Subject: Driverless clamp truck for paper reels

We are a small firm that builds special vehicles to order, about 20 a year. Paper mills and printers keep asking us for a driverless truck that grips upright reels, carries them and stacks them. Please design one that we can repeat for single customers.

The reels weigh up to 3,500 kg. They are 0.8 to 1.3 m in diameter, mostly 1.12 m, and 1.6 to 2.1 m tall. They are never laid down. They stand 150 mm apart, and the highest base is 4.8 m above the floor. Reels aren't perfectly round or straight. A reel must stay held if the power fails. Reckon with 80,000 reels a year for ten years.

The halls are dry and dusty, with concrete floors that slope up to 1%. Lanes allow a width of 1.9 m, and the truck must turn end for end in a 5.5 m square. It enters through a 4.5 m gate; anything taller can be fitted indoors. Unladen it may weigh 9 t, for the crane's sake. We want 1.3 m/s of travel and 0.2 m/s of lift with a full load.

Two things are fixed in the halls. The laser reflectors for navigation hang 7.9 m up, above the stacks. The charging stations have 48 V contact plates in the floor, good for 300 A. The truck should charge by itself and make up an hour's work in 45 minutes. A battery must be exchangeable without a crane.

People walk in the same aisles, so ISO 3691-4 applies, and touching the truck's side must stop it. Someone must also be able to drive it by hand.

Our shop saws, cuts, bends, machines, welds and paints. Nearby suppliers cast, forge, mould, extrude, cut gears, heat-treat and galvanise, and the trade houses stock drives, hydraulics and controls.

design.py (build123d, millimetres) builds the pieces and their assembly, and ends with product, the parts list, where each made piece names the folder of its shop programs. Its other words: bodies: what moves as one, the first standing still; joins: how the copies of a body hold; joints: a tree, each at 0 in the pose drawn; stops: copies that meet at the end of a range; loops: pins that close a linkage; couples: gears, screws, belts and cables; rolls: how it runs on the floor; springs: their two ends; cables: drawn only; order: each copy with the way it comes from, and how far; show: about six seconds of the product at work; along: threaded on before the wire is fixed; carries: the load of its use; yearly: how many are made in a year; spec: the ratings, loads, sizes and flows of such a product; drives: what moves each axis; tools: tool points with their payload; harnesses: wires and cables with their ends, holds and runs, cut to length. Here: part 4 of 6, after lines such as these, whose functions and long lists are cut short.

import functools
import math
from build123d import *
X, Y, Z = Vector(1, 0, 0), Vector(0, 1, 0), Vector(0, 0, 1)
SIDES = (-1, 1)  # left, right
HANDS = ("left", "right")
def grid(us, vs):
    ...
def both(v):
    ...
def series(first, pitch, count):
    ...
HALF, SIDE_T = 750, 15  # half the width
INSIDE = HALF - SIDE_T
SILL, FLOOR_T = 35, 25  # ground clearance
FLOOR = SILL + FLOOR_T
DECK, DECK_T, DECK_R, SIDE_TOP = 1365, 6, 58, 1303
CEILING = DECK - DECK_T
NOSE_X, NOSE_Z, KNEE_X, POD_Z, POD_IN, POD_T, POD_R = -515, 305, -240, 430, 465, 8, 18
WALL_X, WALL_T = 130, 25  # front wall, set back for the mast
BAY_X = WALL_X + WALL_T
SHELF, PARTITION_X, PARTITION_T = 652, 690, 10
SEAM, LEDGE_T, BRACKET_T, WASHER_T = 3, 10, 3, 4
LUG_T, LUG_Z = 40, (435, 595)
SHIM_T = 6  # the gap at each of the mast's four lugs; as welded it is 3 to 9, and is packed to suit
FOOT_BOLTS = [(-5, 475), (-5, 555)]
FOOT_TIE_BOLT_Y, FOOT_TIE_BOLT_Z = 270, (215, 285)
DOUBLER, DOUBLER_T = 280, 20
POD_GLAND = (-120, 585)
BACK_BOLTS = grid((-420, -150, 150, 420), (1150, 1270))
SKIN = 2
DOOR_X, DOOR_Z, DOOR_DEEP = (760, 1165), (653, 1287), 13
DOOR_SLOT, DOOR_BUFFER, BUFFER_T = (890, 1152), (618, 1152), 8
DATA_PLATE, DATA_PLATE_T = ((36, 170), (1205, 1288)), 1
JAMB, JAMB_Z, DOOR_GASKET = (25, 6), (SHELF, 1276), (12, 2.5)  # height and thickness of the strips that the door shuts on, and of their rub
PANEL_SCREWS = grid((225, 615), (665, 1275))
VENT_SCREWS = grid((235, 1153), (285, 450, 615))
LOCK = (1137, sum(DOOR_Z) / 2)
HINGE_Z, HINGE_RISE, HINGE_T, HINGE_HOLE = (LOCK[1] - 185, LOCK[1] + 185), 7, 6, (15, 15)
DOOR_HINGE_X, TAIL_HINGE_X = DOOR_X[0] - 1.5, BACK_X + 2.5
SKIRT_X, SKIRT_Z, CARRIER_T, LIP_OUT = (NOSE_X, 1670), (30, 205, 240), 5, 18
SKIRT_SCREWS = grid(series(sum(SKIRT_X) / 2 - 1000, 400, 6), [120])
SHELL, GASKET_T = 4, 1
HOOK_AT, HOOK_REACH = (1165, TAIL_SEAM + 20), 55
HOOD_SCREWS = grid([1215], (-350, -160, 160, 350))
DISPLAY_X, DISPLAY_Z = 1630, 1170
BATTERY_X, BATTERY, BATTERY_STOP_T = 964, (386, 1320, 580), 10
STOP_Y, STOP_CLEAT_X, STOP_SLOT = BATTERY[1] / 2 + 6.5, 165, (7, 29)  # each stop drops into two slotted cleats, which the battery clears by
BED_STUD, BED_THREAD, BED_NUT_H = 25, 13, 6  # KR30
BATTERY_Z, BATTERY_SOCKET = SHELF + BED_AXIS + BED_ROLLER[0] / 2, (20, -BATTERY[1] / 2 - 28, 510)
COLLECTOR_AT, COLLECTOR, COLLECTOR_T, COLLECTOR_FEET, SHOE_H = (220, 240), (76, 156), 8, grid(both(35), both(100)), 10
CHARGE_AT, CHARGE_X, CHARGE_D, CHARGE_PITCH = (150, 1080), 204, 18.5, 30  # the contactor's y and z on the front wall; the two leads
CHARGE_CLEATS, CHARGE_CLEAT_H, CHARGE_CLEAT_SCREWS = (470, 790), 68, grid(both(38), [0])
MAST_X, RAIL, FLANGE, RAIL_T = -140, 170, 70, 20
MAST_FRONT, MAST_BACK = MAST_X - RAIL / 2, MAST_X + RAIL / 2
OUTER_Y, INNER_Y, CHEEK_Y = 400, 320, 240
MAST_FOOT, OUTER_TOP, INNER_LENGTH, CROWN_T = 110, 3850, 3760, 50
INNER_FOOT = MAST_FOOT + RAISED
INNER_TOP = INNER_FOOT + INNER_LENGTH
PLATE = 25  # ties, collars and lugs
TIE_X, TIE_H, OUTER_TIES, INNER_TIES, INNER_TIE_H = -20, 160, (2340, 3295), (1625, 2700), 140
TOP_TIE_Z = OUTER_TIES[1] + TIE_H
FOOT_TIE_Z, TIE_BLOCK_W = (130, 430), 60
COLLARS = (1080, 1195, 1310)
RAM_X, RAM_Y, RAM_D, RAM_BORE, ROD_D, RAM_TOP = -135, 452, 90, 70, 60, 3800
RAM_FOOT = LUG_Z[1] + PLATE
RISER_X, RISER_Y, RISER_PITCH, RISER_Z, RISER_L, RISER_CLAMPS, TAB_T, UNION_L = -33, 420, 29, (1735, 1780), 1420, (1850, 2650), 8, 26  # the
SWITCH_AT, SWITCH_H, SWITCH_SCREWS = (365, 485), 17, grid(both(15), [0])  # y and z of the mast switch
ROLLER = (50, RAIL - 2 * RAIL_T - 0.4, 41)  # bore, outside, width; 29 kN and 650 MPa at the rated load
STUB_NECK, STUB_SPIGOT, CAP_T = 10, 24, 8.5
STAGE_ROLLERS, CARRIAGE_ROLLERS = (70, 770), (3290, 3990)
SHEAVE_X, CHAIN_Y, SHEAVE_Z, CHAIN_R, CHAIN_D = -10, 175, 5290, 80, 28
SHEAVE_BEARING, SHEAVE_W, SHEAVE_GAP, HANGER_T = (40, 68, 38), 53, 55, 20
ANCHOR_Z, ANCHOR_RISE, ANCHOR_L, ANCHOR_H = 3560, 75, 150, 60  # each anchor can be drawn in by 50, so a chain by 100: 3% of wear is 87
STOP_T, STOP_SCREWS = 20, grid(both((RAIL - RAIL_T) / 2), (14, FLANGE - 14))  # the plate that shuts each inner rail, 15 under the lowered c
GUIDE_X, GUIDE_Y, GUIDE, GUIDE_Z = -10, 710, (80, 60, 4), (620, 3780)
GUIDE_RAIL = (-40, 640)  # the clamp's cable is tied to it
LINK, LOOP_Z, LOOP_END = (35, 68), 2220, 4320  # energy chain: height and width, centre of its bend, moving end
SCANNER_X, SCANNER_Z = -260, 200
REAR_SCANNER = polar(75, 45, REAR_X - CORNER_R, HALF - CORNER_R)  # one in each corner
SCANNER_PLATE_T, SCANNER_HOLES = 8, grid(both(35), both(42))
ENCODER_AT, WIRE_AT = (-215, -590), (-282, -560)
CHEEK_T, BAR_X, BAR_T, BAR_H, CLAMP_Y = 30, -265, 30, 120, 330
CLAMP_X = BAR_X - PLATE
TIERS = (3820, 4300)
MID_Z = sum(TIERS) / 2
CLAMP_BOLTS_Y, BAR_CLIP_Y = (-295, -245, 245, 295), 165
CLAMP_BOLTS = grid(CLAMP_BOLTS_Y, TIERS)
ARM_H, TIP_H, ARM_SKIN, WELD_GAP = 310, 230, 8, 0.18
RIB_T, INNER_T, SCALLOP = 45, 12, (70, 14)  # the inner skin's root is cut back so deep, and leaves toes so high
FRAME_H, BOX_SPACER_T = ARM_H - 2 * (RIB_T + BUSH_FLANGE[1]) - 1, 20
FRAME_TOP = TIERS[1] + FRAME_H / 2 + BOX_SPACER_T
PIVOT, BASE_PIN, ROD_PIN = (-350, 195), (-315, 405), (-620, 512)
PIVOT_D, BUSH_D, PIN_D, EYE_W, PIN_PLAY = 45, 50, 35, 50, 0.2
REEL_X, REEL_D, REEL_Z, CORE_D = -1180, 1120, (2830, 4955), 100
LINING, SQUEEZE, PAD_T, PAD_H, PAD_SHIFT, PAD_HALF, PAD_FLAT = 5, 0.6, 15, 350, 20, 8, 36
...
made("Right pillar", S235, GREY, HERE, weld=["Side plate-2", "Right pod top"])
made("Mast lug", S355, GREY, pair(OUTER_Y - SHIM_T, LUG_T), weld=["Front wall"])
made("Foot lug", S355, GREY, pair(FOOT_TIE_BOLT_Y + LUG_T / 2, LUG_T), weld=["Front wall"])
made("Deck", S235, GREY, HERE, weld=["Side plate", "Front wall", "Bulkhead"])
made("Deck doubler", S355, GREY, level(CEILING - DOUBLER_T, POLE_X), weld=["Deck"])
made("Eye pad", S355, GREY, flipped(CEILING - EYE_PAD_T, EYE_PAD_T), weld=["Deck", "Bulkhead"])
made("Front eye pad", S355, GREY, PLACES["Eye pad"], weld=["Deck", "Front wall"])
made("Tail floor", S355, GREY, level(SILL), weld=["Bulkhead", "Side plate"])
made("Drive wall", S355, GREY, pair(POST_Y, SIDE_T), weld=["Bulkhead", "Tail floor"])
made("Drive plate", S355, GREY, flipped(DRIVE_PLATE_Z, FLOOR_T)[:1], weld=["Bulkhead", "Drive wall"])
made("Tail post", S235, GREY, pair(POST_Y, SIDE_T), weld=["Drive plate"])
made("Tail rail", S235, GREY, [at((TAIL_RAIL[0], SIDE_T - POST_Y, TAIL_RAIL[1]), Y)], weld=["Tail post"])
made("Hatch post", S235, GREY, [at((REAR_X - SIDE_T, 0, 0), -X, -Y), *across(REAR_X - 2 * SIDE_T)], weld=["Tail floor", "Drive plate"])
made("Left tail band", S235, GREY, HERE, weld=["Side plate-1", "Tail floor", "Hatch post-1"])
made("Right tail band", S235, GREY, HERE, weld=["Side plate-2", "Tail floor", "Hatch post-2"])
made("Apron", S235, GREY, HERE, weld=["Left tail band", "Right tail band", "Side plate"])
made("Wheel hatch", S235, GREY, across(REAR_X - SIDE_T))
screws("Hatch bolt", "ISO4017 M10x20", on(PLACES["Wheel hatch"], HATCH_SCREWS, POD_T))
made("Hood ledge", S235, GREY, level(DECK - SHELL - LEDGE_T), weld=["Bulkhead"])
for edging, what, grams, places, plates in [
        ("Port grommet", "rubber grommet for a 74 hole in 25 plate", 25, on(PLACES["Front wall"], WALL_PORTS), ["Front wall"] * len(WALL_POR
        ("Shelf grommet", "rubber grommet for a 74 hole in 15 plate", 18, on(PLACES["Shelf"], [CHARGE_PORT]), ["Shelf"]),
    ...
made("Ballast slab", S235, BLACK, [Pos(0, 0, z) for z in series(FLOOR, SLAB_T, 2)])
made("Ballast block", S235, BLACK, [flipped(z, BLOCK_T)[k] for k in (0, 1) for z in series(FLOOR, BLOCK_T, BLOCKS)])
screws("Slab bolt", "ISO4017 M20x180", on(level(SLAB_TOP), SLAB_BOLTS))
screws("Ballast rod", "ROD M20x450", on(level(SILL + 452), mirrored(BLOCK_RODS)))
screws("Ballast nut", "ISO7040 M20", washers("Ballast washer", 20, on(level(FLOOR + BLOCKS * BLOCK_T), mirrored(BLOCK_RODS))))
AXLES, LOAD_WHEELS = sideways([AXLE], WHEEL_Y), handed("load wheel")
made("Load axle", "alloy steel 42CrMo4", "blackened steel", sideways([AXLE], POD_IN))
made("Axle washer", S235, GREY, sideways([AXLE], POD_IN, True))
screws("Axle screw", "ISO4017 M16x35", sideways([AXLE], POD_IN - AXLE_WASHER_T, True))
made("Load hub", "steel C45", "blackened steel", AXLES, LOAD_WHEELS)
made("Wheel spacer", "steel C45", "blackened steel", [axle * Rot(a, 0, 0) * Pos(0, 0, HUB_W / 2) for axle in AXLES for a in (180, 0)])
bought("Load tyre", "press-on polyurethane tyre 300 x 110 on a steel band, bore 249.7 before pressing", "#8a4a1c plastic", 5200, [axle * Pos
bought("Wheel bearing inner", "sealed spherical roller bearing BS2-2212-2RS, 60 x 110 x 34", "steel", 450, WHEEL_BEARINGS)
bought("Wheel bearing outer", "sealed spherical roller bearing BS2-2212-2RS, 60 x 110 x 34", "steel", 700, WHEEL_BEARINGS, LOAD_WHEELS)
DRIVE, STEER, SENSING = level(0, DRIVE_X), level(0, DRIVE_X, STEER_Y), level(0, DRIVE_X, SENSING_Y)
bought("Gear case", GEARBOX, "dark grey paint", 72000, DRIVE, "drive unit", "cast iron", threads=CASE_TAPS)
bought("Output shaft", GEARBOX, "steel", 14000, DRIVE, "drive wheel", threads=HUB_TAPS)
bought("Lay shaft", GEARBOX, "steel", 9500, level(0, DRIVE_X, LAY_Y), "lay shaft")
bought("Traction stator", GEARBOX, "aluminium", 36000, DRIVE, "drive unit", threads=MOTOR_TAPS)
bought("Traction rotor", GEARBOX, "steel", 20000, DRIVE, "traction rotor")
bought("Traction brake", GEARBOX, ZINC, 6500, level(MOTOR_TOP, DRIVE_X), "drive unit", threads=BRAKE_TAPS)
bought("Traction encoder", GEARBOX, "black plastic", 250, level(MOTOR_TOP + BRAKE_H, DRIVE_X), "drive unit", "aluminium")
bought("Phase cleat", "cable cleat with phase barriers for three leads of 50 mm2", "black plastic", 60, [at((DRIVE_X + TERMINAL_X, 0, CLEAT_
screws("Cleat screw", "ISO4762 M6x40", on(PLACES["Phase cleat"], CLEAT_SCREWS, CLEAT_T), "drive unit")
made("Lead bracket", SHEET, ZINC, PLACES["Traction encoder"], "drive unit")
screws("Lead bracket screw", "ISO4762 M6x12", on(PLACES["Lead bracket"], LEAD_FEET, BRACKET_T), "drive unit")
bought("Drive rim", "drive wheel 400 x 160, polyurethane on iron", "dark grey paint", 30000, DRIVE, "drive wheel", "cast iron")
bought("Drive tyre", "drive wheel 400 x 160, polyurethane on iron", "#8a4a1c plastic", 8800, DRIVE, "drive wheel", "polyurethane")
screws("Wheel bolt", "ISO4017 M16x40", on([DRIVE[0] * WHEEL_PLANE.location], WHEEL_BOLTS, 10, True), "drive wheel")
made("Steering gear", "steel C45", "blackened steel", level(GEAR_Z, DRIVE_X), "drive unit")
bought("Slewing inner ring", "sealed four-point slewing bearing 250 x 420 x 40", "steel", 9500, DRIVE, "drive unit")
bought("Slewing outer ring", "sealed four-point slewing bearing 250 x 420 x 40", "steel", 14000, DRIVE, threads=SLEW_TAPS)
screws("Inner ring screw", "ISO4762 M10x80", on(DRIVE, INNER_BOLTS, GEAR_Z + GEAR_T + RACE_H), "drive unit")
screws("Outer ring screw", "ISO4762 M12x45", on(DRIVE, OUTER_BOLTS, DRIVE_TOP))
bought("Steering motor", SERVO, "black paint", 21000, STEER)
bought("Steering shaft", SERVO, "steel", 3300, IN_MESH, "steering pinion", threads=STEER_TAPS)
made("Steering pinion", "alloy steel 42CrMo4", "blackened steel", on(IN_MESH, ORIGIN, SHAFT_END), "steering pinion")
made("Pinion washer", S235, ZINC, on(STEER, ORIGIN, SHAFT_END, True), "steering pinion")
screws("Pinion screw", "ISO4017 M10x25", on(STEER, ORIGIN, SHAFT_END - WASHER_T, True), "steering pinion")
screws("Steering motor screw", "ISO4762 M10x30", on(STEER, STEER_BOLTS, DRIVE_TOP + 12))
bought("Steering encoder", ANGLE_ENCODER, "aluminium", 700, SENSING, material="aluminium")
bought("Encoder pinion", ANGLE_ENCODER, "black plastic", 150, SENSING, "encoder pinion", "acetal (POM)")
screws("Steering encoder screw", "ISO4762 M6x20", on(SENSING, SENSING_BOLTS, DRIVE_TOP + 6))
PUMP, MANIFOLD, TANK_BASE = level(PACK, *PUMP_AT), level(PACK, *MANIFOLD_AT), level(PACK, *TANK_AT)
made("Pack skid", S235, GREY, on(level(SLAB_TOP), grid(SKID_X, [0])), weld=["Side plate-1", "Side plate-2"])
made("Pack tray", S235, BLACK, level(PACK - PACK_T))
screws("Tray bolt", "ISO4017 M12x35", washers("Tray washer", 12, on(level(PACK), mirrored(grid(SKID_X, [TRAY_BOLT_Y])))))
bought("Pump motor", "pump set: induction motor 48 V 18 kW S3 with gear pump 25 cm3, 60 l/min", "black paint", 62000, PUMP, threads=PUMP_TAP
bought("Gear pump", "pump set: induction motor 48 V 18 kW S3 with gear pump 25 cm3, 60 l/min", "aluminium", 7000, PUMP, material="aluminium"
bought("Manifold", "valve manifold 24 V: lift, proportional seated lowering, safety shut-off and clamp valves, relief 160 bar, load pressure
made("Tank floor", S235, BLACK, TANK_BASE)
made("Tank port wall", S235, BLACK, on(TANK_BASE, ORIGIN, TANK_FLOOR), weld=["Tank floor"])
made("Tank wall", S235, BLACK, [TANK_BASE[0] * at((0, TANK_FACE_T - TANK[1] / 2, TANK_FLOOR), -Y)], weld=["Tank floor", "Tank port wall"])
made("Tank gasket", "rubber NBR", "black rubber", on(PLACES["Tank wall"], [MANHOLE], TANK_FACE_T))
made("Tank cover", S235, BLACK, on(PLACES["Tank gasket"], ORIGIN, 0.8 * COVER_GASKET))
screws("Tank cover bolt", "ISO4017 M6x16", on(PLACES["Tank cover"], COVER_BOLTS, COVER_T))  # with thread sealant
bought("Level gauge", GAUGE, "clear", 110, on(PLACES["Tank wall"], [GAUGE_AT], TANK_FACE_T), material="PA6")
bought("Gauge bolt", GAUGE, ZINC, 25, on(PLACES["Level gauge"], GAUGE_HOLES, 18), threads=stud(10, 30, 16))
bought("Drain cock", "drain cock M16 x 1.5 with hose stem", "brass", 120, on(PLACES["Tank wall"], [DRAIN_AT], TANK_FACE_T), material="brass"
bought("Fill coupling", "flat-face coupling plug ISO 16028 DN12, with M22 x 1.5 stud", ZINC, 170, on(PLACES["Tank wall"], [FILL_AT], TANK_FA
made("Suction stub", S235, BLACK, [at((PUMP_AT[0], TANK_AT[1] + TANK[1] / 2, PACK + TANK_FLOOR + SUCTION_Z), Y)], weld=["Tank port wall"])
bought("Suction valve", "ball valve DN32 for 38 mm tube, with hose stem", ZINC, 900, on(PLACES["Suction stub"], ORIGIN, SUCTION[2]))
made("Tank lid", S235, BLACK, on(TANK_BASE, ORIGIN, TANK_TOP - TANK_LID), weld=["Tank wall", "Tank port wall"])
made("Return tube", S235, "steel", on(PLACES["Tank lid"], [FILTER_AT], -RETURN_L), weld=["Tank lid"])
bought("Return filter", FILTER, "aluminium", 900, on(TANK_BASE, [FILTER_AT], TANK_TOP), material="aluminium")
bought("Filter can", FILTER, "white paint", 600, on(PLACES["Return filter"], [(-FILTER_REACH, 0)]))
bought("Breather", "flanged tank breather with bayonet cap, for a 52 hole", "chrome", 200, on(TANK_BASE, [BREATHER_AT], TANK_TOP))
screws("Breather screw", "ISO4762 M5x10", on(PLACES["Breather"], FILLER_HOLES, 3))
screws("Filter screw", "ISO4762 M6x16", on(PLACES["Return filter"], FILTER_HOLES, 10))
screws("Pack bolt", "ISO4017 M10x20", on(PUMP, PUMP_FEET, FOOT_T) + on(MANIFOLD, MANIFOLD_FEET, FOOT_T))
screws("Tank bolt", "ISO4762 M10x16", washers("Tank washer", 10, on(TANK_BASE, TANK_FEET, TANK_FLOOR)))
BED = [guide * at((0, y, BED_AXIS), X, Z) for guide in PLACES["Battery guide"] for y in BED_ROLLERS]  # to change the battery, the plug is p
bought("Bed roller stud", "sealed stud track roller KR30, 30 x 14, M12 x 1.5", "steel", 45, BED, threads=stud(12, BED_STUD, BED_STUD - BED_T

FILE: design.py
bought("Bed roller", "sealed stud track roller KR30, 30 x 14, M12 x 1.5", "steel", 45, on(BED, ORIGIN, 1))
bought("Bed roller nut", "thin nut ISO 8675, M12 x 1.5", ZINC, 8, on(BED, ORIGIN, -SIDE_T, True), threads=[{"male": False, "d": 12, "pitch": FINE, "from": [0, 0, 0], "to": [0, 0, BED_NUT_H]}])
TRACTION_BATTERY = "fast-charge AGM lead traction battery 48 V 525 Ah with 640 A socket"  # it takes 260 A, and needs no topping up
bought("Battery tray", TRACTION_BATTERY, "black paint", 95000, level(BATTERY_Z, BATTERY_X))
bought("Battery cells", TRACTION_BATTERY, "dark grey plastic", 740000, level(BATTERY_Z, BATTERY_X), material="PP")  # 24 lead cells as one block
made("Stop cleat", S235, GREY, [at((BATTERY_X + x - LEDGE_T / 2, y, SHELF), X, Y) for x, y in mirrored(grid(both(STOP_CLEAT_X), [STOP_Y]))], weld=["Shelf"])
made("Battery stop", S235, GREY, pair(STOP_Y + BATTERY_STOP_T / 2, BATTERY_STOP_T, BATTERY_X, SHELF + STOP_SLOT[0]))
join("rests", "Battery stop", "Stop cleat")
join("rests", "Battery tray", "Bed roller")


def on_front_wall(points, rise=0):
    return [at((BAY_X + rise, y, z), X, Y) for y, z in points]


# Charging
bought("Charge collector", "two-pole floor charging collector 48 V 300 A with sprung copper-graphite shoes", "black plastic", 2400, level(FLOOR, *COLLECTOR_AT), material="PA6-GF30", threads=COLLECTOR_TAPS)
screws("Collector screw", "ISO4762 M8x25", on(PLACES["Charge collector"], COLLECTOR_FEET, COLLECTOR_T))
bought("Charge contactor", "charging contactor 48 V 400 A, coil 24 V, with mirror contact", "black plastic", 1300, on_front_wall([CHARGE_AT]), material="aluminium", threads=post_taps("Line contactor"))
screws("Charge contactor screw", "ISO4762 M6x20", on_front_wall(CHARGE_FEET, BASE_FLANGE))
screws("Charge terminal bolt", "ISO4017 M8x16", on(PLACES["Charge contactor"], grid(both(POST_PITCH / 2), [0]), POST_H) + [PLACES["Charge collector"][0] * post.location for post in COLLECTOR_POSTS])
bought("Charge cleat", "cable cleat for two leads of 150 mm2, on a riser", "black plastic", 120, on_front_wall(grid(COLLECTOR_AT[1:], CHARGE_CLEATS)), material="PA6")
screws("Charge cleat screw", "ISO4762 M6x80", on(PLACES["Charge cleat"], CHARGE_CLEAT_SCREWS, CHARGE_CLEAT_H))


def on_control(points, rise=0):
    return [at((CONTROL_X - rise, y, z), -X, -Y) for y, z in points]


# Control plate
FANS = [at((FAN_X, s * FAN_Y, SHELF), Z, X * s) for s in SIDES]
made("Control plate", "aluminium 5052-H32", "aluminium", across(CONTROL_X))
screws("Control plate bolt", "ISO4017 M8x16", on_control(CONTROL_BOLTS))
for unit, what, finish, grams in [
        ("Pump inverter", "AC motor controller 48 V 600 A, CANopen, with two-channel safe torque off", "dark grey paint", 6800),
        ("Traction inverter", "AC motor controller 48 V 350 A, CANopen, with two-channel safe torque off", "dark grey paint", 5200),
        ("Steering inverter", "servo controller 48 V 60 A, CANopen, with two-channel safe torque off", "dark grey paint", 2600),
        ("Line contactor", "line contactor 48 V 600 A, coil 24 V, with mirror contact, precharge relay and 10 ohm resistor", "black plastic", 1500),
        ("Main fuse", "fuse box 48 V: power 500 A, control 10 A", "black plastic", 400),
        ("Converter", "DC converter 48 V to 24 V 360 W with remote on input and three outputs fused 7.5 A", "aluminium", 1100),
        ("Safety controller", "two-channel safety controller 24 V, PL e, with speed monitor and CANopen Safety", YELLOW, 2200),
        ("Vehicle computer", "vehicle computer 24 V with CAN, Ethernet and radio", "aluminium", 2200)]:
    bought(unit, what, finish, grams, on_control([CASES[unit][0]]), material="aluminium", threads=post_taps(unit))
screws("Case screw", "ISO4762 M6x16", on_control(CASE_FEET, BASE_FLANGE))
for bar in BUSBARS:
    made(bar, "copper", "copper", across(CONTROL_X - POST_H - BUS_T))
FUSED = [POSTS[f"{branch} inverter"] for branch in BRANCH_FUSES]
for (branch, amps), posts in zip(BRANCH_FUSES.items(), FUSED):
    bought(f"{branch} fuse", f"bolt-down fuse 70 V {amps} A, M8", "black plastic", 12, on_control(posts[:1], POST_H + BUS_T), material="copper")
screws("Busbar bolt", "ISO4017 M8x20", [on_control([(y, z)], POST_H + BUS_T + FUSE_T * any((y, z) == posts[0] for posts in FUSED))[0] for z, ys in BUSBARS.values() for y in ys])
screws("Fuse bolt", "ISO4017 M8x16", on_control([posts[-1] for posts in FUSED], POST_H + BUS_T + FUSE_T))
screws("Terminal bolt", "ISO4017 M8x16", on_control([p for name in INVERTERS for p in POSTS[name][2:5]] + POSTS["Main fuse"][:1], POST_H))
screws("Pump terminal bolt", "ISO4017 M8x16", [PUMP[0] * at(p, -X) for p in PUMP_POSTS])
screws("Motor terminal bolt", "ISO4017 M8x16", [DRIVE[0] * at(p, -X) for p in MOTOR_POSTS], "drive unit")
made("Interface board", "FR4", "green plastic", on_control([BOARD_AT], STANDOFF_H))
bought("Board standoff", "brass board spacer M3, 10 high, with stud", "brass", 2, on_control(about(BOARD_AT, BOARD_HOLES)), material="brass", threads=STANDOFF_TAPS + stud(3, 6))
screws("Board screw", "ISO4762 M3x6", on_control(about(BOARD_AT, BOARD_HOLES), STANDOFF_H + BOARD[2]))
made("Fan bracket", SHEET, ZINC, FANS)
bought("Fan", "fan 120 x 25, 24 V 5 W", "black plastic", 160, [fan * at((0, 0, FAN_RISE), Y) for fan in FANS], material="PBT")
screws("Fan screw", "ISO4762 M4x30", on(PLACES["Fan"], FAN_HOLES, 25))
screws("Fan bracket bolt", "ISO4017 M6x12", on(FANS, FAN_FEET, FAN_T))

# Doors, panels and skirts
DOORS, TAIL_DOORS, LOCKS = handed("battery door"), handed("tail door"), sideways([LOCK], HALF)
HINGES = [place for x in (DOOR_HINGE_X, TAIL_HINGE_X) for place in sideways(grid([x], HINGE_Z), HALF)]
DOOR_HOLES = grid(HINGE_HOLE[:1], both(HINGE_HOLE[1]))
for hand, place, door in zip(HANDS, sideways([(0, LOCK[1])], HALF), DOORS):
    made(f"{hand.capitalize()} battery door", SHEET, RED, [place], door)
made("Door gasket", "rubber EPDM", "black rubber", [pair(INSIDE + DOOR_GASKET[1], DOOR_GASKET[1], 0, z)[k] for k in (0, 1) for z in (DOOR_Z[0] + 5.5, DOOR_Z[1] - 4)])
join("glue", "Door gasket", "Door jamb")
made("Left tail door", "ABS", RED, HERE, TAIL_DOORS[0])
made("Right tail door", "ABS", RED, HERE, TAIL_DOORS[1])
bought("Hinge frame leaf", "surface hinge 50 x 50, die-cast zinc", "black paint", 45, HINGES, material="zinc")
bought("Hinge door leaf", "surface hinge 50 x 50, die-cast zinc", "black paint", 40, HINGES, DOORS + TAIL_DOORS, "zinc")
screws("Hinge frame screw", "ISO10642 M5x16", on(HINGES, [(-u, v) for u, v in DOOR_HOLES], HINGE_T))
screws("Hinge door screw", "ISO10642 M5x20", on(HINGES, DOOR_HOLES, HINGE_T), DOORS + TAIL_DOORS)
screws("Hinge nut", "ISO7040 M5", washers("Hinge washer", 5, on(HINGES[:4], DOOR_HOLES, -SKIN, True) + on(HINGES[4:], DOOR_HOLES, -SHELL, True), DOORS + TAIL_DOORS), DOORS + TAIL_DOORS)
bought("Lock housing", "quarter-turn cam lock, 22 mm, tongue 45", "black paint", 70, LOCKS, DOORS, "zinc", threads=barrel_thread(True, -2, -SIDE_T))
bought("Lock nut", "lock ring M22 x 1.5", ZINC, 10, on(LOCKS, ORIGIN, -SKIN, True), DOORS, threads=barrel_thread(False, 0, 5))

bought("Lock insert", "quarter-turn cam lock, 22 mm, tongue 45", "black paint", 25, LOCKS, handed("door lock"), "zinc", threads=LOCK_TAPS)
made("Lock tongue", S235, ZINC, on(LOCKS, ORIGIN, -SIDE_T - WASHER_T), handed("door lock"))
screws("Tongue screw", "ISO7380 M6x10", on(LOCKS, ORIGIN, -SIDE_T - WASHER_T, True), handed("door lock"))
made("Control panel", SHEET, RED, pair(HALF + SKIN, SKIN))
made("Vent panel", SHEET, GREY, pair(HALF + SKIN, SKIN))
made("Door buffer", "rubber EPDM", "black rubber", sideways([DOOR_BUFFER], HALF + SKIN))
made("Data plate", "stainless steel 304", "stainless steel", pair(HALF + DATA_PLATE_T, DATA_PLATE_T)[1:])
join("glue", "Door buffer", "Control panel")
join("glue", "Data plate", "Side plate-2")
screws("Panel screw", "ISO7380 M6x12", sideways(PANEL_SCREWS + VENT_SCREWS, HALF + SKIN))
made("Skirt rail", "aluminium 6063-T6", GREY, [at((SKIRT_MID, s * HALF, 0), Z, X * s) for s in SIDES])
made("Skirt", "rubber EPDM", "#e0ac1e rubber", PLACES["Skirt rail"])
screws("Skirt screw", "ISO10642 M6x16", sideways(SKIRT_SCREWS, HALF + CARRIER_T))
bought("Contact strip", "safety contact strip 24 V in a foam wedge 2185 x 145 x 47, switching after 5, with 31 of overtravel and a four-core lead", "black rubber", 1300, PLACES["Skirt rail"], material="foam")
made("Left corner bumper", "rubber EPDM", "#e0ac1e rubber", HERE)
made("Right corner bumper", "rubber EPDM", "#e0ac1e rubber", HERE)
join("snap", "Skirt", "Skirt rail")
join("glue", "Contact strip", "Skirt")
join("glue", "Left corner bumper", "Left tail band")
join("glue", "Right corner bumper", "Right tail band")

# Tail
KEEPERS = [at((KEEPER.origin.X, s * KEEPER.origin.Y, KEEPER.origin.Z), (0, s * DOOR_TOP.Y, DOOR_TOP.Z)) for s in SIDES]
DESK = [plane.location for plane in (JOYSTICK, DESK_STOP, DESK_KEY)]
HOOK_SEATS, HOOD_SEATS = on(level(DECK), mirrored([HOOK_AT])), on(level(DECK), HOOD_SCREWS) + [at(p, BACK_NORMAL) for p in HOOD_BACK_SCREWS]
CONSOLE_SEATS = [at(p, X) for p in CONSOLE_SCREWS]
made("Hood", "ABS", RED, HERE)
made("Console", "ABS", RED, HERE)
bought("Sealing washer", "sealing washer EPDM 6.4 x 14, squeezed from 1.2 to 1", "black rubber", 0.2, HOOK_SEATS + HOOD_SEATS + CONSOLE_SEATS, material="rubber EPDM")
screws("Hood screw", "ISO7380 M6x16", on(HOOD_SEATS, ORIGIN, GASKET_T))
screws("Console screw", "ISO7380 M6x16", on(CONSOLE_SEATS, ORIGIN, GASKET_T))
made("Tail hook", "stainless steel 304", "stainless steel", [place * Pos(*HOOK_AT) for place in flipped(DECK + GASKET_T, BRACKET_T)], handed("tail hook"))
screws("Hook screw", "ISO7380 M6x16", on(HOOK_SEATS, ORIGIN, GASKET_T + BRACKET_T))
screws("Hook lock nut", "ISO4032 M6", on(HOOK_SEATS, ORIGIN, -DECK_T, True))
screws("Keeper screw", "ISO4762 M5x12", KEEPERS, TAIL_DOORS)
screws("Keeper nut", "ISO7040 M5", washers("Keeper washer", 5, on(KEEPERS, ORIGIN, -SHELL, True), TAIL_DOORS), TAIL_DOORS)
made("Display plate", SHEET, RED, across(DISPLAY_X - BRACKET_T))
screws("Display plate screw", "ISO4762 M6x16", [at((DISPLAY_X - BRACKET_T, y, z), -X) for y, z in DISPLAY_SCREWS])
bought("Display", "operator display 7 inch, 24 V 8 W", "black plastic", 900, across(DISPLAY_X, DISPLAY_Z), material="ABS", threads=SCREEN_TAPS)
screws("Display screw", "ISO4762 M4x10", on(PLACES["Display"], SCREEN_HOLES, -3, True))
bought("Joystick", "Hall joystick for a 22 mm hole, 5 V, outputs 10 to 90%, with two-channel enabling button", "black plastic", 150, DESK[:1], material="PA6", threads=barrel_thread(True, -2, -16))
bought("Desk stop button", "emergency stop button 22 mm, 40 mm head, 2 NC", "red plastic", 60, DESK[1:2], material="PA6", threads=barrel_thread(True, -2, -16))
bought("Key switch", "key selector switch 22 mm, off, hand and automatic, three contacts", "chrome", 70, DESK[2:], material="zinc", threads=barrel_thread(True, -2, -16))
bought("Panel nut", "fixing ring M22 x 1.5", "black plastic", 3, on(DESK, ORIGIN, -SHELL, True), material="PA6", threads=barrel_thread(False, 0, 6))
bought("Aerial gasket", "sealing washer EPDM 16.5 x 50, squeezed from 1.2 to 1", "black rubber", 2, [AERIAL.location], material="rubber EPDM")
bought("Aerial", "WLAN puck aerial with M16 stud and SMA socket", "black plastic", 140, on(PLACES["Aerial gasket"], ORIGIN, GASKET_T), material="ASA", threads=stud(16, 22))
screws("Aerial nut", "ISO4032 M16", on(PLACES["Aerial gasket"], ORIGIN, -SHELL - 0.5, True))

# Outer mast
RAMS, GUIDES = mirrored([RAM]), mirrored([(GUIDE_X, GUIDE_Y)])
made("Outer rail", S355, BLACK, [at((MAST_X, s * OUTER_Y, MAST_FOOT), Z, X * -s) for s in SIDES])
made("Tie block", S355, BLACK, [Pos(0, s * (OUTER_Y - 35), z) for s in SIDES for z in (FOOT_TIE_Z[1] - TIE_H, *OUTER_TIES)], weld=["Outer rail"])
made("Foot tie", S355, BLACK, across(TIE_X), weld=["Tie block-1", "Tie block-4"])
made("Outer tie", S355, BLACK, [across(TIE_X, z)[0] for z in OUTER_TIES])
join("weld", "Outer tie-1", "Tie block-2", "Tie block-5")
join("weld", "Outer tie-2", "Tie block-3", "Tie block-6")
made("Top tie", S355, BLACK, level(TOP_TIE_Z), weld=["Outer rail", "Outer tie-2"])
made("Mast collar", S355, BLACK, [flipped(z, PLATE)[k] for k in (0, 1) for z in COLLARS], weld=["Outer rail"])
made("Mast back plate", S355, BLACK, across(BACK_PLATE_X), weld=["Mast collar"])
made("Mast foot", S355, BLACK, pair(OUTER_Y + PLATE, PLATE), weld=["Outer rail"])
made("Ram seat", S355, BLACK, flipped(LUG_Z[1], PLATE), weld=["Outer rail", "Mast foot"])
made("Seat gusset", S355, BLACK, [at((RAM_X + x - s * SIDE_T / 2, s * (OUTER_Y + PLATE), LUG_Z[1]), X * s, Y * s) for s in SIDES for x in both(40)], weld=["Mast foot", "Ram seat"])
made("Guide stay", S355, BLACK, [flipped(z, SIDE_T)[k] for k in (0, 1) for z in STAY_Z])
join("weld", "Top tie", "Guide stay-2", "Guide stay-4")
join("weld", "Guide stay-1", "Mast collar-3")
join("weld", "Guide stay-3", "Mast collar-6")
made("Guide rail", S355, BLACK, level(STAY_Z[0] + SIDE_T, *GUIDE_RAIL), weld=share("Guide stay", 1, 2))
made("Chain guide", S235, BLACK, [at((x, y, GUIDE_Z[0]), Z, Y) for x, y in GUIDES], weld=["Guide stay"])
made("Scanner arm", S235, BLACK, pair(25, LEDGE_T), weld=["Foot tie"])
made("Scanner plate", S235, "#e8b81c paint", level(SCANNER_Z, SCANNER_X), weld=["Scanner arm"])
# The back plate seats on the front wall. The bolt holes of mast and chassis are drilled after welding, from a pair of matched jigs
made("Mast shim", S235, ZINC, pair(OUTER_Y, SHIM_T, *FOOT_BOLTS[1]) + on(across(TIE_X + PLATE), grid(both(FOOT_TIE_BOLT_Y), FOOT_TIE_BOLT_Z[1:])))
screws("Mast foot bolt", "ISO4017 M20x70", sideways(FOOT_BOLTS, OUTER_Y + PLATE))
screws("Mast back bolt", "ISO4017 M20x50", [at((BACK_PLATE_X, y, z), -X) for y, z in BACK_BOLTS])
screws("Foot tie bolt", "ISO4017 M20x60", [at((TIE_X, y, z), -X) for y, z in FOOT_TIE_BOLTS])
bought("Ram barrel", "single-acting hydraulic cylinder 70/60 x 2900 with burst valve, 210 bar", BLACK, 68000, [at((RAM_X, s * RAM_Y, RAM_FOOT), Z, X * s) for s in SIDES], threads=BARREL_TAPS)
bought("Ram rod", "single-acting hydraulic cylinder 70/60 x 2900 with burst valve, 210 bar", "chrome", 71000, on(level(INNER_TOP), RAMS), "inner mast", threads=ROD_TAPS)
screws("Ram foot bolt", "ISO4017 M16x50", on(level(LUG_Z[1]), RAMS, 0, True))
screws("Ram head bolt", "ISO4017 M16x80", on(level(INNER_TOP + CROWN_T), RAMS), "inner mast")
bought("Lowering valve", "lowering brake valve with two ports for 15 mm tube", ZINC, 5000, HERE, threads=TEE_TAPS)  # it only caps the speed that the manifold's proportional valve sets
screws("Lowering valve bolt", "ISO4017 M8x40", [at((WALL_X, y, z), X) for y, z in TEE_BOLTS])
bought("Hose clamp", "hose clamp DIN 3015 for 24 mm, on a riser", "black plastic", 60, [at((BACK_PLATE_X, 0, HOSE_CLAMP_Z), -X, Y)], material="PP")
screws("Hose clamp screw", "ISO4762 M6x70", on(PLACES["Hose clamp"], HOSE_CLAMP_SCREWS, HOSE_CLAMP_H))
made("Left feed pipe", S235, ZINC, HERE)
made("Right feed pipe", S235, ZINC, HERE)
join("crimp", "Left feed pipe", "Lowering valve", "Ram barrel-1")  # cutting rings under union nuts, which can be undone
join("crimp", "Right feed pipe", "Lowering valve", "Ram barrel-2")
RISERS = [(RISER_X, s * (RISER_Y + v), z) for s in SIDES for v, z in zip(both(RISER_PITCH / 2), RISER_Z)]  # the left pair feeds the clamp; the right pair is capped
made("Riser tab", S235, BLACK, [at((RISER_X - TWIN_H / 2 - TAB_T, s * RISER_Y, z), X, Y * s) for s in SIDES for z in RISER_CLAMPS], weld=["Outer rail"])
made("Riser pipe", S235, ZINC, [Pos(p) for p in RISERS])
bought("Riser clamp", "twin pipe clamp DIN 3015 for 15 mm", "grey plastic", 50, on(PLACES["Riser tab"], ORIGIN, TAB_T), material="PP")
screws("Riser bolt", "ISO4017 M8x35", on(PLACES["Riser clamp"], ORIGIN, TWIN_H))
RISER_ENDS = [at(Vector(p) + Z * RISER_L * (e > 0), Z * e, X) for p in RISERS for e in SIDES]
bought("Riser union", "cutting-ring straight union for 15 mm tube", ZINC, 110, RISER_ENDS[:4])
bought("Riser cap", "cutting-ring blanking cap for 15 mm tube", ZINC, 70, RISER_ENDS[4:])
for k, pipe in enumerate(every("Riser pipe")):
    join("clamp", pipe, *share("Riser clamp", k // 2, 2))
    join("crimp", pipe, *share(("Riser union", "Riser cap")[k // 2], k % 2, 2))
made("Switch pad", S235, BLACK, [at((MAST_FRONT, *SWITCH_AT), -X, -Y)], weld=["Outer rail-2"])
bought("Mast switch", "inductive safety switch 24 V, two outputs, with lead", "grey plastic", 150, on(PLACES["Switch pad"], ORIGIN, LEDGE_T), material="PBT")
screws("Mast switch screw", "ISO4762 M5x25", on(PLACES["Mast switch"], SWITCH_SCREWS, SWITCH_H))
bought("Pod gland", "cable gland M16 x 1.5 for 5 mm cable", "black plastic", 8, level(POD_Z, *POD_GLAND), material="PA6", threads=stud(16, 10, pitch=FINE))

# Inner mast and carriage
SHEAVES, HANGER_Y = [(SHEAVE_X, SHEAVE_Z)], (CHAIN_Y - SHEAVE_GAP / 2, CHAIN_Y + SHEAVE_GAP / 2 + HANGER_T)
STUBS = sideways([(MAST_X, INNER_FOOT + z) for z in STAGE_ROLLERS], INNER_Y) + sideways(grid([MAST_X], CARRIAGE_ROLLERS), CHEEK_Y)
STAGES, ROLLERS = ["inner mast", "carriage"], [f"mast roller {k + 1}" for k in range(len(STUBS))]
ANCHOR_SEATS = on(level(TOP_TIE_Z + PLATE), mirrored([(SHEAVE_X + CHAIN_R, CHAIN_Y)])) + on(level(ANCHOR_Z + BAR_T), mirrored([(SHEAVE_X - CHAIN_R, CHAIN_Y)]))
made("Inner rail", S355, BLACK, [at((MAST_X, s * INNER_Y, INNER_FOOT), Z, X * -s) for s in SIDES], "inner mast")
made("Carriage stop", S355, BLACK, on(PLACES["Inner rail"], ORIGIN, -STOP_T), "inner mast")
screws("Carriage stop screw", "ISO4762 M10x40", on(PLACES["Carriage stop"], STOP_SCREWS, 0, True), "inner mast")
made("Inner foot tie", S355, BLACK, across(MAST_BACK, INNER_FOOT), "inner mast", ["Inner rail"])
made("Inner tie", S355, BLACK, [across(MAST_BACK, INNER_FOOT + z)[0] for z in INNER_TIES], "inner mast", ["Inner rail-1", "Inner rail-2"])
made("Crown", S355, BLACK, level(INNER_TOP), "inner mast", ["Inner rail"])
made("Sheave hanger", S355, BLACK, [pair(y, HANGER_T, *SHEAVES[0])[k] for k in (0, 1) for y in HANGER_Y], "inner mast", ["Crown"])
made("Sheave", "steel C45", "blackened steel", sideways(SHEAVES, CHAIN_Y), handed("sheave"))
made("Sheave pin", "alloy steel 42CrMo4", "blackened steel", sideways(SHEAVES, HANGER_Y[0] - HANGER_T), "inner mast")
bought("Sheave bearing inner", "sealed roller bearing SL04 5008, 40 x 68 x 38", "steel", 250, sideways(SHEAVES, CHAIN_Y - SHEAVE_BEARING[2] / 2), "inner mast")
bought("Sheave bearing outer", "sealed roller bearing SL04 5008, 40 x 68 x 38", "steel", 300, PLACES["Sheave bearing inner"], handed("sheave"))
made("Sheave spacer", "steel C45", "blackened steel", [sheave * Rot(a, 0, 0) * Pos(0, 0, SHEAVE_BEARING[2] / 2) for sheave in PLACES["Sheave"] for a in (180, 0)], "inner mast")
bought("Sheave circlip", "shaft circlip DIN 471 40 x 1.75", "blackened steel", 6, sideways(SHEAVES, HANGER_Y[1]), "inner mast", "spring steel", flexible=True)
join("press", "Sheave", "Sheave bearing outer")
made("Carriage cheek", S355, BLACK, pair(CHEEK_Y, CHEEK_T), "carriage")
made("Carriage bar", S355, BLACK, [across(BAR_X, z)[0] for z in TIERS], "carriage", ["Carriage cheek-1", "Carriage cheek-2"])
made("Anchor bar", S355, BLACK, level(ANCHOR_Z), "carriage", ["Carriage cheek"])
made("Roller stub", S355, BLACK, STUBS, STAGES)
for k, carrier in enumerate(every("Inner rail") + every("Carriage cheek")):
    join("weld", carrier, *share("Roller stub", k, 4))
# Rollers come in graded diameters and thrust caps are shimmed, to suit the rails as welded; one size is drawn
bought("Roller inner", "sealed mast roller bearing 50 x 129.6 x 41", "steel", 900, on(STUBS, ORIGIN, STUB_NECK), STAGES)
bought("Roller outer", "sealed mast roller bearing 50 x 129.6 x 41", "steel", 2500, PLACES["Roller inner"], ROLLERS)
made("Thrust cap", "phosphor bronze", "bronze", on(STUBS, ORIGIN, STUB_NECK + ROLLER[2]), STAGES)
screws("Thrust cap screw", "ISO10642 M10x25", on(PLACES["Thrust cap"], ORIGIN, CAP_T - 0.5), STAGES)
bought("Chain anchor", "leaf chain anchor bolt M20 x 150, class 10.9, for LH1266", "blackened steel", 1130, on(ANCHOR_SEATS, ORIGIN, ANCHOR_RISE), ["chassis", "carriage"], threads=stud(20, ANCHOR_L, 5))
screws("Anchor top nut", "ISO4032 M20", ANCHOR_SEATS, ["chassis", "carriage"])
screws("Anchor nut", "ISO4032 M20", on(ANCHOR_SEATS[:2], ORIGIN, -PLATE, True) + on(ANCHOR_SEATS[2:], ORIGIN, -BAR_T, True), ["chassis", "carriage"])
screws("Anchor lock nut", "ISO4032 M20", on(PLACES["Anchor nut"], ORIGIN, HEXAGON[20][2]), ["chassis", "carriage"])

# Clamp frame
CLAMP = [(s, z) for s in SIDES for z in TIERS]
ARM_NAMES = [f"{tier} {hand}" for hand in HANDS for tier in ("lower", "upper")]
ARMS, PADS, BARRELS, RODS = ([f"{name} {what}" for name in ARM_NAMES] for what in ("arm", "pad", "barrel", "rod"))
ARM_FRAMES = [Pos(0, 0, z) * Rot(90 - 90 * s, 0, 0) for s, z in CLAMP]
OUTWARD = [1 if z > MID_Z else -1 for _, z in CLAMP]  # away from the other tier
CYLINDER = Vector(ROD_PIN) - Vector(BASE_PIN)


def in_arms(*places):
    return [frame * place for frame in ARM_FRAMES for place in places]


def layers(*starts):
    return [Pos(0, 0, z) for z in starts]


def upright(point, z, up=Z):
    return [at((point[0], s * point[1], tier + z), up, X) for s, tier in CLAMP]


def on_arm_edge(point, rise=0, down=False):
    """On the edge of each arm that looks away from the other tier."""
    return [at((point[0], s * point[1], z + out * (ARM_H / 2 + rise)), Z * (-out if down else out), X) for (s, z), out in zip(CLAMP, OUTWARD)]


LUG_LAYERS = (-EYE_W / 2 - 1 - PLATE, EYE_W / 2 + 1)
made("Clamp plate", S355, BLACK, across(CLAMP_X), "carriage")
made("Cylinder yoke", S355, BLACK, [Pos(0, 0, tier + z) for tier in TIERS for z in LUG_LAYERS], "carriage", ["Clamp plate"])
made("Frame plate", S355, BLACK, [Pos(0, 0, tier + z) for tier in TIERS for z in (-FRAME_H / 2, FRAME_H / 2 - PLATE)], "carriage", ["Clamp plate"])
made("Clamp bumper", S355, BLACK, layers(*TIERS), "carriage", ["Frame plate"])
made("Sensor shelf", S235, BLACK, [Pos(0, s * PIVOT[1], MID_Z - SENSOR_SHELF_T / 2) for s in SIDES], "carriage")
screws("Sensor shelf screw", "ISO4762 M6x35", [at((BAR_X, y, z), X) for y, z in SHELF_HOLES], "carriage")
made("Chain bar", S235, BLACK, [at((CLAMP_X + YOKE_BAR_T, 0, 0), -X, -Y), *across(CLAMP_X)], "carriage", ["Clamp plate"])
bought("Pivot bush", "flanged composite bush 45 x 50 x 26", "bronze", 85, [at((x, y, tier + e * FRAME_H / 2), Z * -e, X) for tier in TIERS for e in SIDES for x, y in mirrored([PIVOT])], "carriage", "bronze")
join("press", "Pivot bush", "Frame plate")
screws("Clamp screw", "ISO4762 M20x50", [at((CLAMP_X, y, z), -X) for y, z in CLAMP_BOLTS], "carriage")
bought("Clamp valve", "clamp valve 24 V, CANopen, with flow divider, proportional relief and five sensor inputs", "blackened steel", 11000, level(MID_Z, CLAMP_X), "carriage")
bought("Reel ranger", "laser distance sensor 24 V on its foot, with lead", "#e07818 plastic", 250, level(TIERS[0] + FRAME_H / 2, *RANGER_AT), "carriage", "zinc")
screws("Reel ranger screw", "ISO4762 M6x16", on(PLACES["Reel ranger"], ORIGIN, 4), "carriage")
screws("Clamp valve screw", "ISO4762 M8x90", [at((CLAMP_X - 70, y, MID_Z + z), -X) for y, z in VALVE_BOLTS], "carriage")
bought("Junction box", "CANopen clamp interface 24 V with nine M12 sockets and one M23", "#b9bcbe paint", 3200, level(FRAME_TOP, BOX_X), "carriage", "aluminium")
made("Box spacer", S235, BLACK, on(PLACES["Junction box"], ORIGIN, -BOX_SPACER_T), "carriage")
screws("Junction box screw", "ISO4762 M6x35", on(PLACES["Junction box"], BOX_FEET, 4), "carriage")

bought("Angle sensor", "contactless magnetic angle sensor 24 V", "aluminium", 320, [at((PIVOT[0], s * PIVOT[1], MID_Z + out * SENSOR_SHELF_T / 2), Z * out, X) for (s, _), out in zip(CLAMP, OUTWARD)], "carriage", "aluminium")
screws("Angle sensor screw", "ISO4762 M4x12", on(PLACES["Angle sensor"], ANGLE_HOLES, 4), "carriage")
bought("Chain end", "end bracket with strain relief for energy chain 35 x 68", "grey plastic", 110, [p for s in SIDES for p in (Pos(FIXED_LEG, s * GUIDE_Y, FIXED_END), at((MOVING_LEG, s * GUIDE_Y, LOOP_END), Z, -X))],
       ["chassis", "carriage"] * 2, "PA6", threads=END_TAPS)
screws("Chain end screw", "ISO4762 M5x16", [at((GUIDE_X, y + u, FIXED_END + v), X) for _, y in GUIDES for u, v in END_HOLES])
screws("Chain bar screw", "ISO4762 M5x25", [at((CLAMP_X, y + u, LOOP_END + v), -X) for _, y in GUIDES for u, v in END_HOLES], "carriage")

# Arms, pads and cylinders
GUARD_WAY = (SKIN_INSIDE[0] - SKIN_INSIDE[1]).normalized()
GUARDS = [at((GUARD_AT[0], s * GUARD_AT[1], z + out * ARM_H / 2), Vector(GUARD_WAY.X, s * GUARD_WAY.Y).cross(Z * out), (GUARD_WAY.X, s * GUARD_WAY.Y, 0)) * Pos(0, 0, -ARM_SKIN / 2) for (s, z), out in zip(CLAMP, OUTWARD)]
EYE_SIDE = [s * out for (s, _), out in zip(CLAMP, OUTWARD)]  # the guard's face that looks at the reel
PAD_FRAMES = [Pos(0, 0, out * PAD_SHIFT) * frame for frame, out in zip(ARM_FRAMES, OUTWARD)]
made("Arm inner skin", S355, BLACK, ARM_FRAMES, ARMS)
made("Rod lug", S355, BLACK, in_arms(*layers(*LUG_LAYERS)), ARMS, ["Arm inner skin"])
made("Arm rib", S355, BLACK, in_arms(*layers(-ARM_H / 2, ARM_H / 2 - RIB_T)), ARMS, ["Arm inner skin"])  # 90 MPa beside the welds' ends, which are ground: over a million rated picks at FAT 80
made("Arm outer skin", S355, BLACK, ARM_FRAMES, ARMS, ["Rod lug", "Arm rib"])
made("Spring seat", S235, BLACK, in_arms(SEAT_PLANE.location), ARMS, ["Arm outer skin"])
made("Arm knuckle", S355, BLACK, in_arms(Pos(*PAD_HINGE, -TIP_H / 2), Pos(*PAD_HINGE, TIP_H / 2 - KNUCKLE_H)), ARMS, ["Arm inner skin", "Arm outer skin"])
made("Sensor guard", S235, BLACK, GUARDS, ARMS)
for k, side in enumerate(EYE_SIDE):
    join("weld", f"Sensor guard-{k + 1}", share("Arm rib", k, 4)[side > 0])
bought("Reel sensor", "photoelectric sensor 24 V with 3 m lead", "black plastic", 90, [guard * Pos(0, 0, ARM_SKIN if side > 0 else -12) for guard, side in zip(GUARDS, EYE_SIDE)], ARMS, "ABS")
screws("Reel sensor screw", "ISO4762 M3x20", [p for guard, side in zip(GUARDS, EYE_SIDE) for p in on([guard], EYE_SCREWS, ARM_SKIN + 12 if side > 0 else -12, side < 0)], ARMS)
bought("Cable clip", "P-clip for 5 mm cable, M5", "blackened steel", 3, [on_arm_edge(point)[k] for k in range(4) for point in ARM_CLIPS]
       + [at((BAR_X + BAR_T, s * BAR_CLIP_Y, z), X, Z * s) for s, z in CLAMP], ARMS + ["carriage"] * 2)
screws("Cable clip screw", "ISO7380 M5x10", on(PLACES["Cable clip"], ORIGIN, 1.5), ARMS + ["carriage"] * 2)
made("Pivot pin", "alloy steel 42CrMo4", "blackened steel", on_arm_edge(PIVOT, 0, True), ARMS)
screws("Keeper bolt", "ISO4762 M10x30", on(PLACES["Pivot pin"], [KEEP], -10, True), ARMS)
bought("Pivot circlip", "shaft circlip DIN 471 45 x 1.75", "blackened steel", 8, on(PLACES["Pivot pin"], ORIGIN, ARM_H), ARMS, "spring steel", flexible=True)
made("Magnet carrier", "aluminium 6061-T6", "aluminium", on(PLACES["Pivot pin"], ORIGIN, PIVOT_END + CARRIER_H, True), ARMS)
bought("Pin magnet", "MAGNET 10x3", "steel", 2, PLACES["Magnet carrier"], ARMS)  # magnetised across its diameter
join("glue", "Magnet carrier", "Pivot pin", "Pin magnet")
made("Rod pin", "alloy steel 42CrMo4", "blackened steel", on_arm_edge(ROD_PIN, 0, True), ARMS)
made("Base pin", "alloy steel 42CrMo4", ZINC, upright(BASE_PIN, -LUG_LAYERS[0], -Z), "carriage")
bought("Cylinder circlip", "shaft circlip DIN 471 35 x 1.5", "blackened steel", 4, on(PLACES["Rod pin"], ORIGIN, ARM_H) + upright(BASE_PIN, LUG_LAYERS[0], -Z), ARMS + ["carriage"] * 4, "spring steel", flexible=True)
CLAMP_CYLINDER = "hydraulic cylinder 100/50 x 105 with pilot check valves, pressure transducer and composite bushes for 35 mm pins, 210 bar"
bought("Clamp barrel", CLAMP_CYLINDER, BLACK, 8500, in_arms(at(BASE_PIN, Z, CYLINDER)), BARRELS)
bought("Clamp rod", CLAMP_CYLINDER, "chrome", 4900, in_arms(at(ROD_PIN, Z, CYLINDER)), RODS)
bought("Eye bush", CLAMP_CYLINDER, "bronze", 90, on(PLACES["Clamp barrel"] + PLACES["Clamp rod"], ORIGIN, -EYE_W / 2), BARRELS + RODS, "bronze")
bought("Grip transducer", CLAMP_CYLINDER, "stainless steel", 40, [at(barrel.origin + barrel.x_dir * CHECK_BLOCK[0] - Z * out * TRANSDUCER_Z, -barrel.x_dir, Z)
                                                                  for barrel, out in zip(map(Plane, PLACES["Clamp barrel"]), OUTWARD)], BARRELS)
bought("Pad bush", "flanged composite bush 16 x 18 x 17", "bronze", 8, [knuckle * seat for knuckle in PLACES["Arm knuckle"] for seat in (Pos(), at((0, 0, KNUCKLE_H), -Z))], ARMS, "bronze")
join("press", "Pad bush", "Arm knuckle")
made("Pad", S355, BLACK, PAD_FRAMES, PADS)
made("Pad ear", S355, BLACK, in_arms(Pos(*PAD_HINGE, -TIP_H / 2 - EAR_GAP - EAR_H), Pos(*PAD_HINGE, TIP_H / 2 + EAR_GAP)), PADS, ["Pad"])
made("Pad facing", "rubber NR", "black rubber", PAD_FRAMES, PADS)
join("glue", "Pad facing", "Pad")
made("Pad pin", "alloy steel 42CrMo4", "blackened steel", in_arms(*[at((*PAD_HINGE, s * (TIP_H / 2 + EAR_GAP + EAR_H)), Z * -s) for s in SIDES]), PADS)
bought("Pad circlip", "shaft circlip DIN 471 16 x 1", "blackened steel", 1, on(PLACES["Pad pin"], ORIGIN, PAD_GRIP), PADS, "spring steel", flexible=True)
made("Pad spring", "spring steel", "blackened steel", in_arms(SPRING_SEAT.location), ARMS)
screws("Spring peg", "ISO4762 M8x12", PLACES["Pad spring"], PADS)
made("Link sleeve", "free-cutting steel 11SMnPb30", ZINC, in_arms(LINK_SEAT.location), PADS)
made("Link plate", S235, ZINC, on(PLACES["Link sleeve"], ORIGIN, LINK_RISE), PADS)
screws("Link screw", "ISO7380 M8x50", on(PLACES["Link plate"], ORIGIN, WASHER_T), PADS)
bought("Paper reel", "reel of kraft paper 1120 x 2125", "#bf9f78 paint", 1500000, level(REEL_Z[0], REEL_X), "reel", "paper", prop=True)

# Pole, stays and deck fittings
POLE, BASE_Z = level(0, POLE_X), POLE_Z[0] - BASE_T
SPREADERS = [(u, s) for s in SIDES for u in SIDES]
STAY_PINS = [Vector(x, y, DECK + STAY_PIN_Z) for x, y in mirrored(STAY_FEET)]
STAY_TOPS = [Vector(POLE_X + u * SPREADER_TIP[0], s * SPREADER_TIP[1], SPREADER_Z[1] - 26) for u, s in SPREADERS]
STAY_AXES = [Z.cross(top - pin) * pin.Y for pin, top in zip(STAY_PINS, STAY_TOPS)]  # of the pins, toward the tail
STAYS = [at(pin, top - pin, axis.cross(top - pin)) for pin, top, axis in zip(STAY_PINS, STAY_TOPS, STAY_AXES)]
made("Pole base", S235, ZINC, on(POLE, ORIGIN, BASE_Z))
made("Lower pole shell", S235, ZINC, [at((POLE_X, 0, LOWER_POLE[0]), Z, X * s) for s in SIDES], weld=["Pole base"])
made("Upper pole shell", S235, ZINC, [at((POLE_X, 0, UPPER_POLE[0]), Z, X * s) for s in SIDES])
made("Pole gusset", S235, ZINC, [Pos(POLE_X, 0, POLE_Z[0]) * Rot(0, 0, a) * at((0, GUSSET_T / 2, 0), -Y) for a in series(180, 45, 8)], weld=["Pole base", "Lower pole shell"])
made("Pole flange", S235, ZINC, [Pos(POLE_X, 0, z) for z in (LOWER_POLE[1], POLE_Z[1])])
made("Pole head", S235, ZINC, on(POLE, ORIGIN, POLE_Z[2]), weld=["Upper pole shell"])
made("Spreader arm", S235, ZINC, [at((POLE_X + u * SPREADER_ROOT.X, s * SPREADER_ROOT.Y, SPREADER_Z[0]), Vector(u * SPREADER.X, s * SPREADER.Y).cross(Z), (u * SPREADER.X, s * SPREADER.Y, 0)) * Pos(0, 0, -GUSSET_T / 2)
                                  for u, s in SPREADERS], weld=["Upper pole shell"])
join("weld", "Pole flange-1", "Lower pole shell")
join("weld", "Pole flange-2", "Upper pole shell")
join("weld", *every("Lower pole shell"))
join("weld", *every("Upper pole shell"))
screws("Pole stud", "ROD M16x140", on(POLE, STUDS, CEILING - DOUBLER_T + 140))
screws("Stud lock nut", "ISO4032 M16", on(POLE, STUDS, DECK))
screws("Levelling nut", "ISO4032 M16", on(POLE, STUDS, BASE_Z, True))
screws("Pole nut", "ISO4032 M16", on(POLE, STUDS, POLE_Z[0]))
screws("Pole joint bolt", "ISO4017 M10x40", on(POLE, JOINT_BOLTS, UPPER_POLE[0]))
screws("Pole joint nut", "ISO7040 M10", on(POLE, JOINT_BOLTS, LOWER_POLE[1], True))
bought("Navigation scanner", "laser navigation scanner 360 degrees, 24 V 36 W", "#9fb4c4 paint", 2400, on(POLE, ORIGIN, POLE_Z[2] + JOINT_T), material="aluminium", threads=NAV_TAPS)
screws("Navigation scanner screw", "ISO4762 M6x20", on(POLE, HEAD_BOLTS, POLE_Z[2], True))
bought("Stay eye", "collared eye bolt M12 for a 10 mm pin", ZINC, 180, [at(pin - Z * STAY_PIN_Z, Z, axis.cross(Z)) for pin, axis in zip(STAY_PINS, STAY_AXES)], threads=stud(12, 20))
bought("Lifting eye", "swivel eye bolt M24, grade 10: 8 t in line, 3.2 t in any direction", "#e8b81c paint", 650, on(level(DECK), mirrored(LIFT_EYES)), threads=stud(24, 36))  # under a spreader, any two carry the whole truck
bought("Turnbuckle", "turnbuckle M12, jaw and eye", ZINC, 700, STAYS, threads=BUCKLE_TAPS)
screws("Turnbuckle bolt", "ISO4017 M10x35", [stay * at((0, 17, 0), Y) for stay in STAYS])
bought("Rope clip", "wire rope clip DIN 741, 6 mm", ZINC, 25, [stay * Pos(0, 0, z) for stay, pin, top in zip(STAYS, STAY_PINS, STAY_TOPS)
                                                              for z in series(BUCKLE_L + 70, 80, 4) + series((top - pin).length - 300, 70, 4)])
LAMPS, STOPS = on(level(DECK), mirrored([LAMP_AT])), on(level(DECK), mirrored([DECK_STOP])) + [at((SIDE_STOP[0], s * HALF, SIDE_STOP[1]), Y * s, Z if s > 0 else X) for s in SIDES]
for tier, finish, grams in [("Lamp stand", "black plastic", 160), ("Red lamp", "#8e1018 plastic", 60), ("Amber lamp", "#e0b010 plastic", 60), ("Lamp cap", "black plastic", 15)]:
    bought(tier, "LED signal tower 24 V 4 W, red and amber, with lead", finish, grams, LAMPS, material="PC")
screws("Lamp screw", "ISO4762 M4x12", on(LAMPS, LAMP_HOLES, 6))
bought("Stop box", "emergency stop station 68 x 68, 40 mm head, 2 NC, with lead", YELLOW, 115, STOPS, material="ABS")
bought("Stop button", "emergency stop station 68 x 68, 40 mm head, 2 NC, with lead", "red plastic", 25, on(STOPS, ORIGIN, 53), material="PA6")
screws("Stop box screw", "ISO4762 M4x12", on(STOPS, STOP_HOLES, 6))
SCANNERS = [at((SCANNER_X, 0, SCANNER_Z), -Z, X), *[at((x, y, FLOOR), Z, (-1, -s, 0)) for s, (x, y) in zip(SIDES, mirrored([REAR_SCANNER]))]]
bought("Scanner housing", "safety laser scanner 270 degrees, 24 V 8 W", "#e8b81c paint", 1000, SCANNERS, material="aluminium", threads=SCANNER_TAPS)
bought("Scanner window", "safety laser scanner 270 degrees, 24 V 8 W", "black plastic", 200, SCANNERS, material="PC")
screws("Front scanner screw", "ISO4762 M5x16", on(SCANNERS[:1], SCANNER_HOLES, -SCANNER_PLATE_T, True))
screws("Rear scanner screw", "ISO4762 M5x35", on(SCANNERS[1:], SCANNER_HOLES, -FLOOR_T, True))
bought("Wire encoder", "absolute draw-wire encoder 7.5 m with wire-break detection, CANopen Safety, 24 V", "aluminium", 2100, level(POD_Z, *ENCODER_AT), material="aluminium")
screws("Wire encoder screw", "ISO4762 M6x12", on(PLACES["Wire encoder"], ENCODER_FEET, 6))


# ---- Order of assembly
def put(names, way=Z, travel=200):
    """One step for copies that don't touch each other, or for the parts of one unit."""
    return [{"put": [copy for name in ([names] if isinstance(names, str) else names) for copy in every(name)], "from": list(way), "travel": travel}]


def each(names, way=Z, travel=200):
    return [step for copy in put(names)[0]["put"] for step in put(copy, way, travel)]


def place_of(copy):
    name, _, number = copy.rpartition("-")
    return PLACES[name][int(number) - 1]


def fit(names, travel=60, sense=1):
    """Each copy comes along its own axis; those that share a way share a step."""
    ways = {}
    for copy in put(names)[0]["put"]:
        ways.setdefault(tuple(round(v, 5) for v in Plane(place_of(copy)).z_dir * sense), []).append(copy)
    return [step for way, copies in ways.items() for step in put(copies, way, travel)]


def from_sides(name, travel=200):
    return [step for k, s in enumerate(SIDES) for step in put(share(name, k, 2), Y * s, travel)]


def lead_in(names, *moves):
    return [{"put": put(names)[0]["put"], "path": [list(move) for move in moves]}]


def over_the_sill(name, rise):
    return [step for k, s in enumerate(SIDES) for step in lead_in(share(name, k, 2), Z * rise, Y * s * 200)]


def group(name, steps, *moves):
    return [{"group": name, "steps": steps}, *lead_in("@" + name, *moves)]


def wheel_steps(k):
    def own(name):
        return share(name, k, 2)

    steps = put(own("Load hub"))
    for n, sense in enumerate(SIDES):
        steps += fit(own("Load tyre")[n], 130, sense) + fit([own("Wheel bearing inner")[n], own("Wheel bearing outer")[n]], 60, sense) + fit(own("Wheel spacer")[n])
    return group(LOAD_WHEELS[k], steps, Z * -320) + fit(own("Load axle"), 320) + fit(own("Axle washer")) + fit(own("Axle screw"))


def cylinder_steps(k):
    unit = [f"{name}-{k + 1}" for name in ("Clamp barrel", "Clamp rod", "Grip transducer", "Eye bush")] + [f"Eye bush-{k + 5}"]
    return put(unit, Plane(PLACES["Clamp barrel"][k]).x_dir) + put(f"Base pin-{k + 1}", Z, 130) + fit(f"Cylinder circlip-{k + 5}", 30)
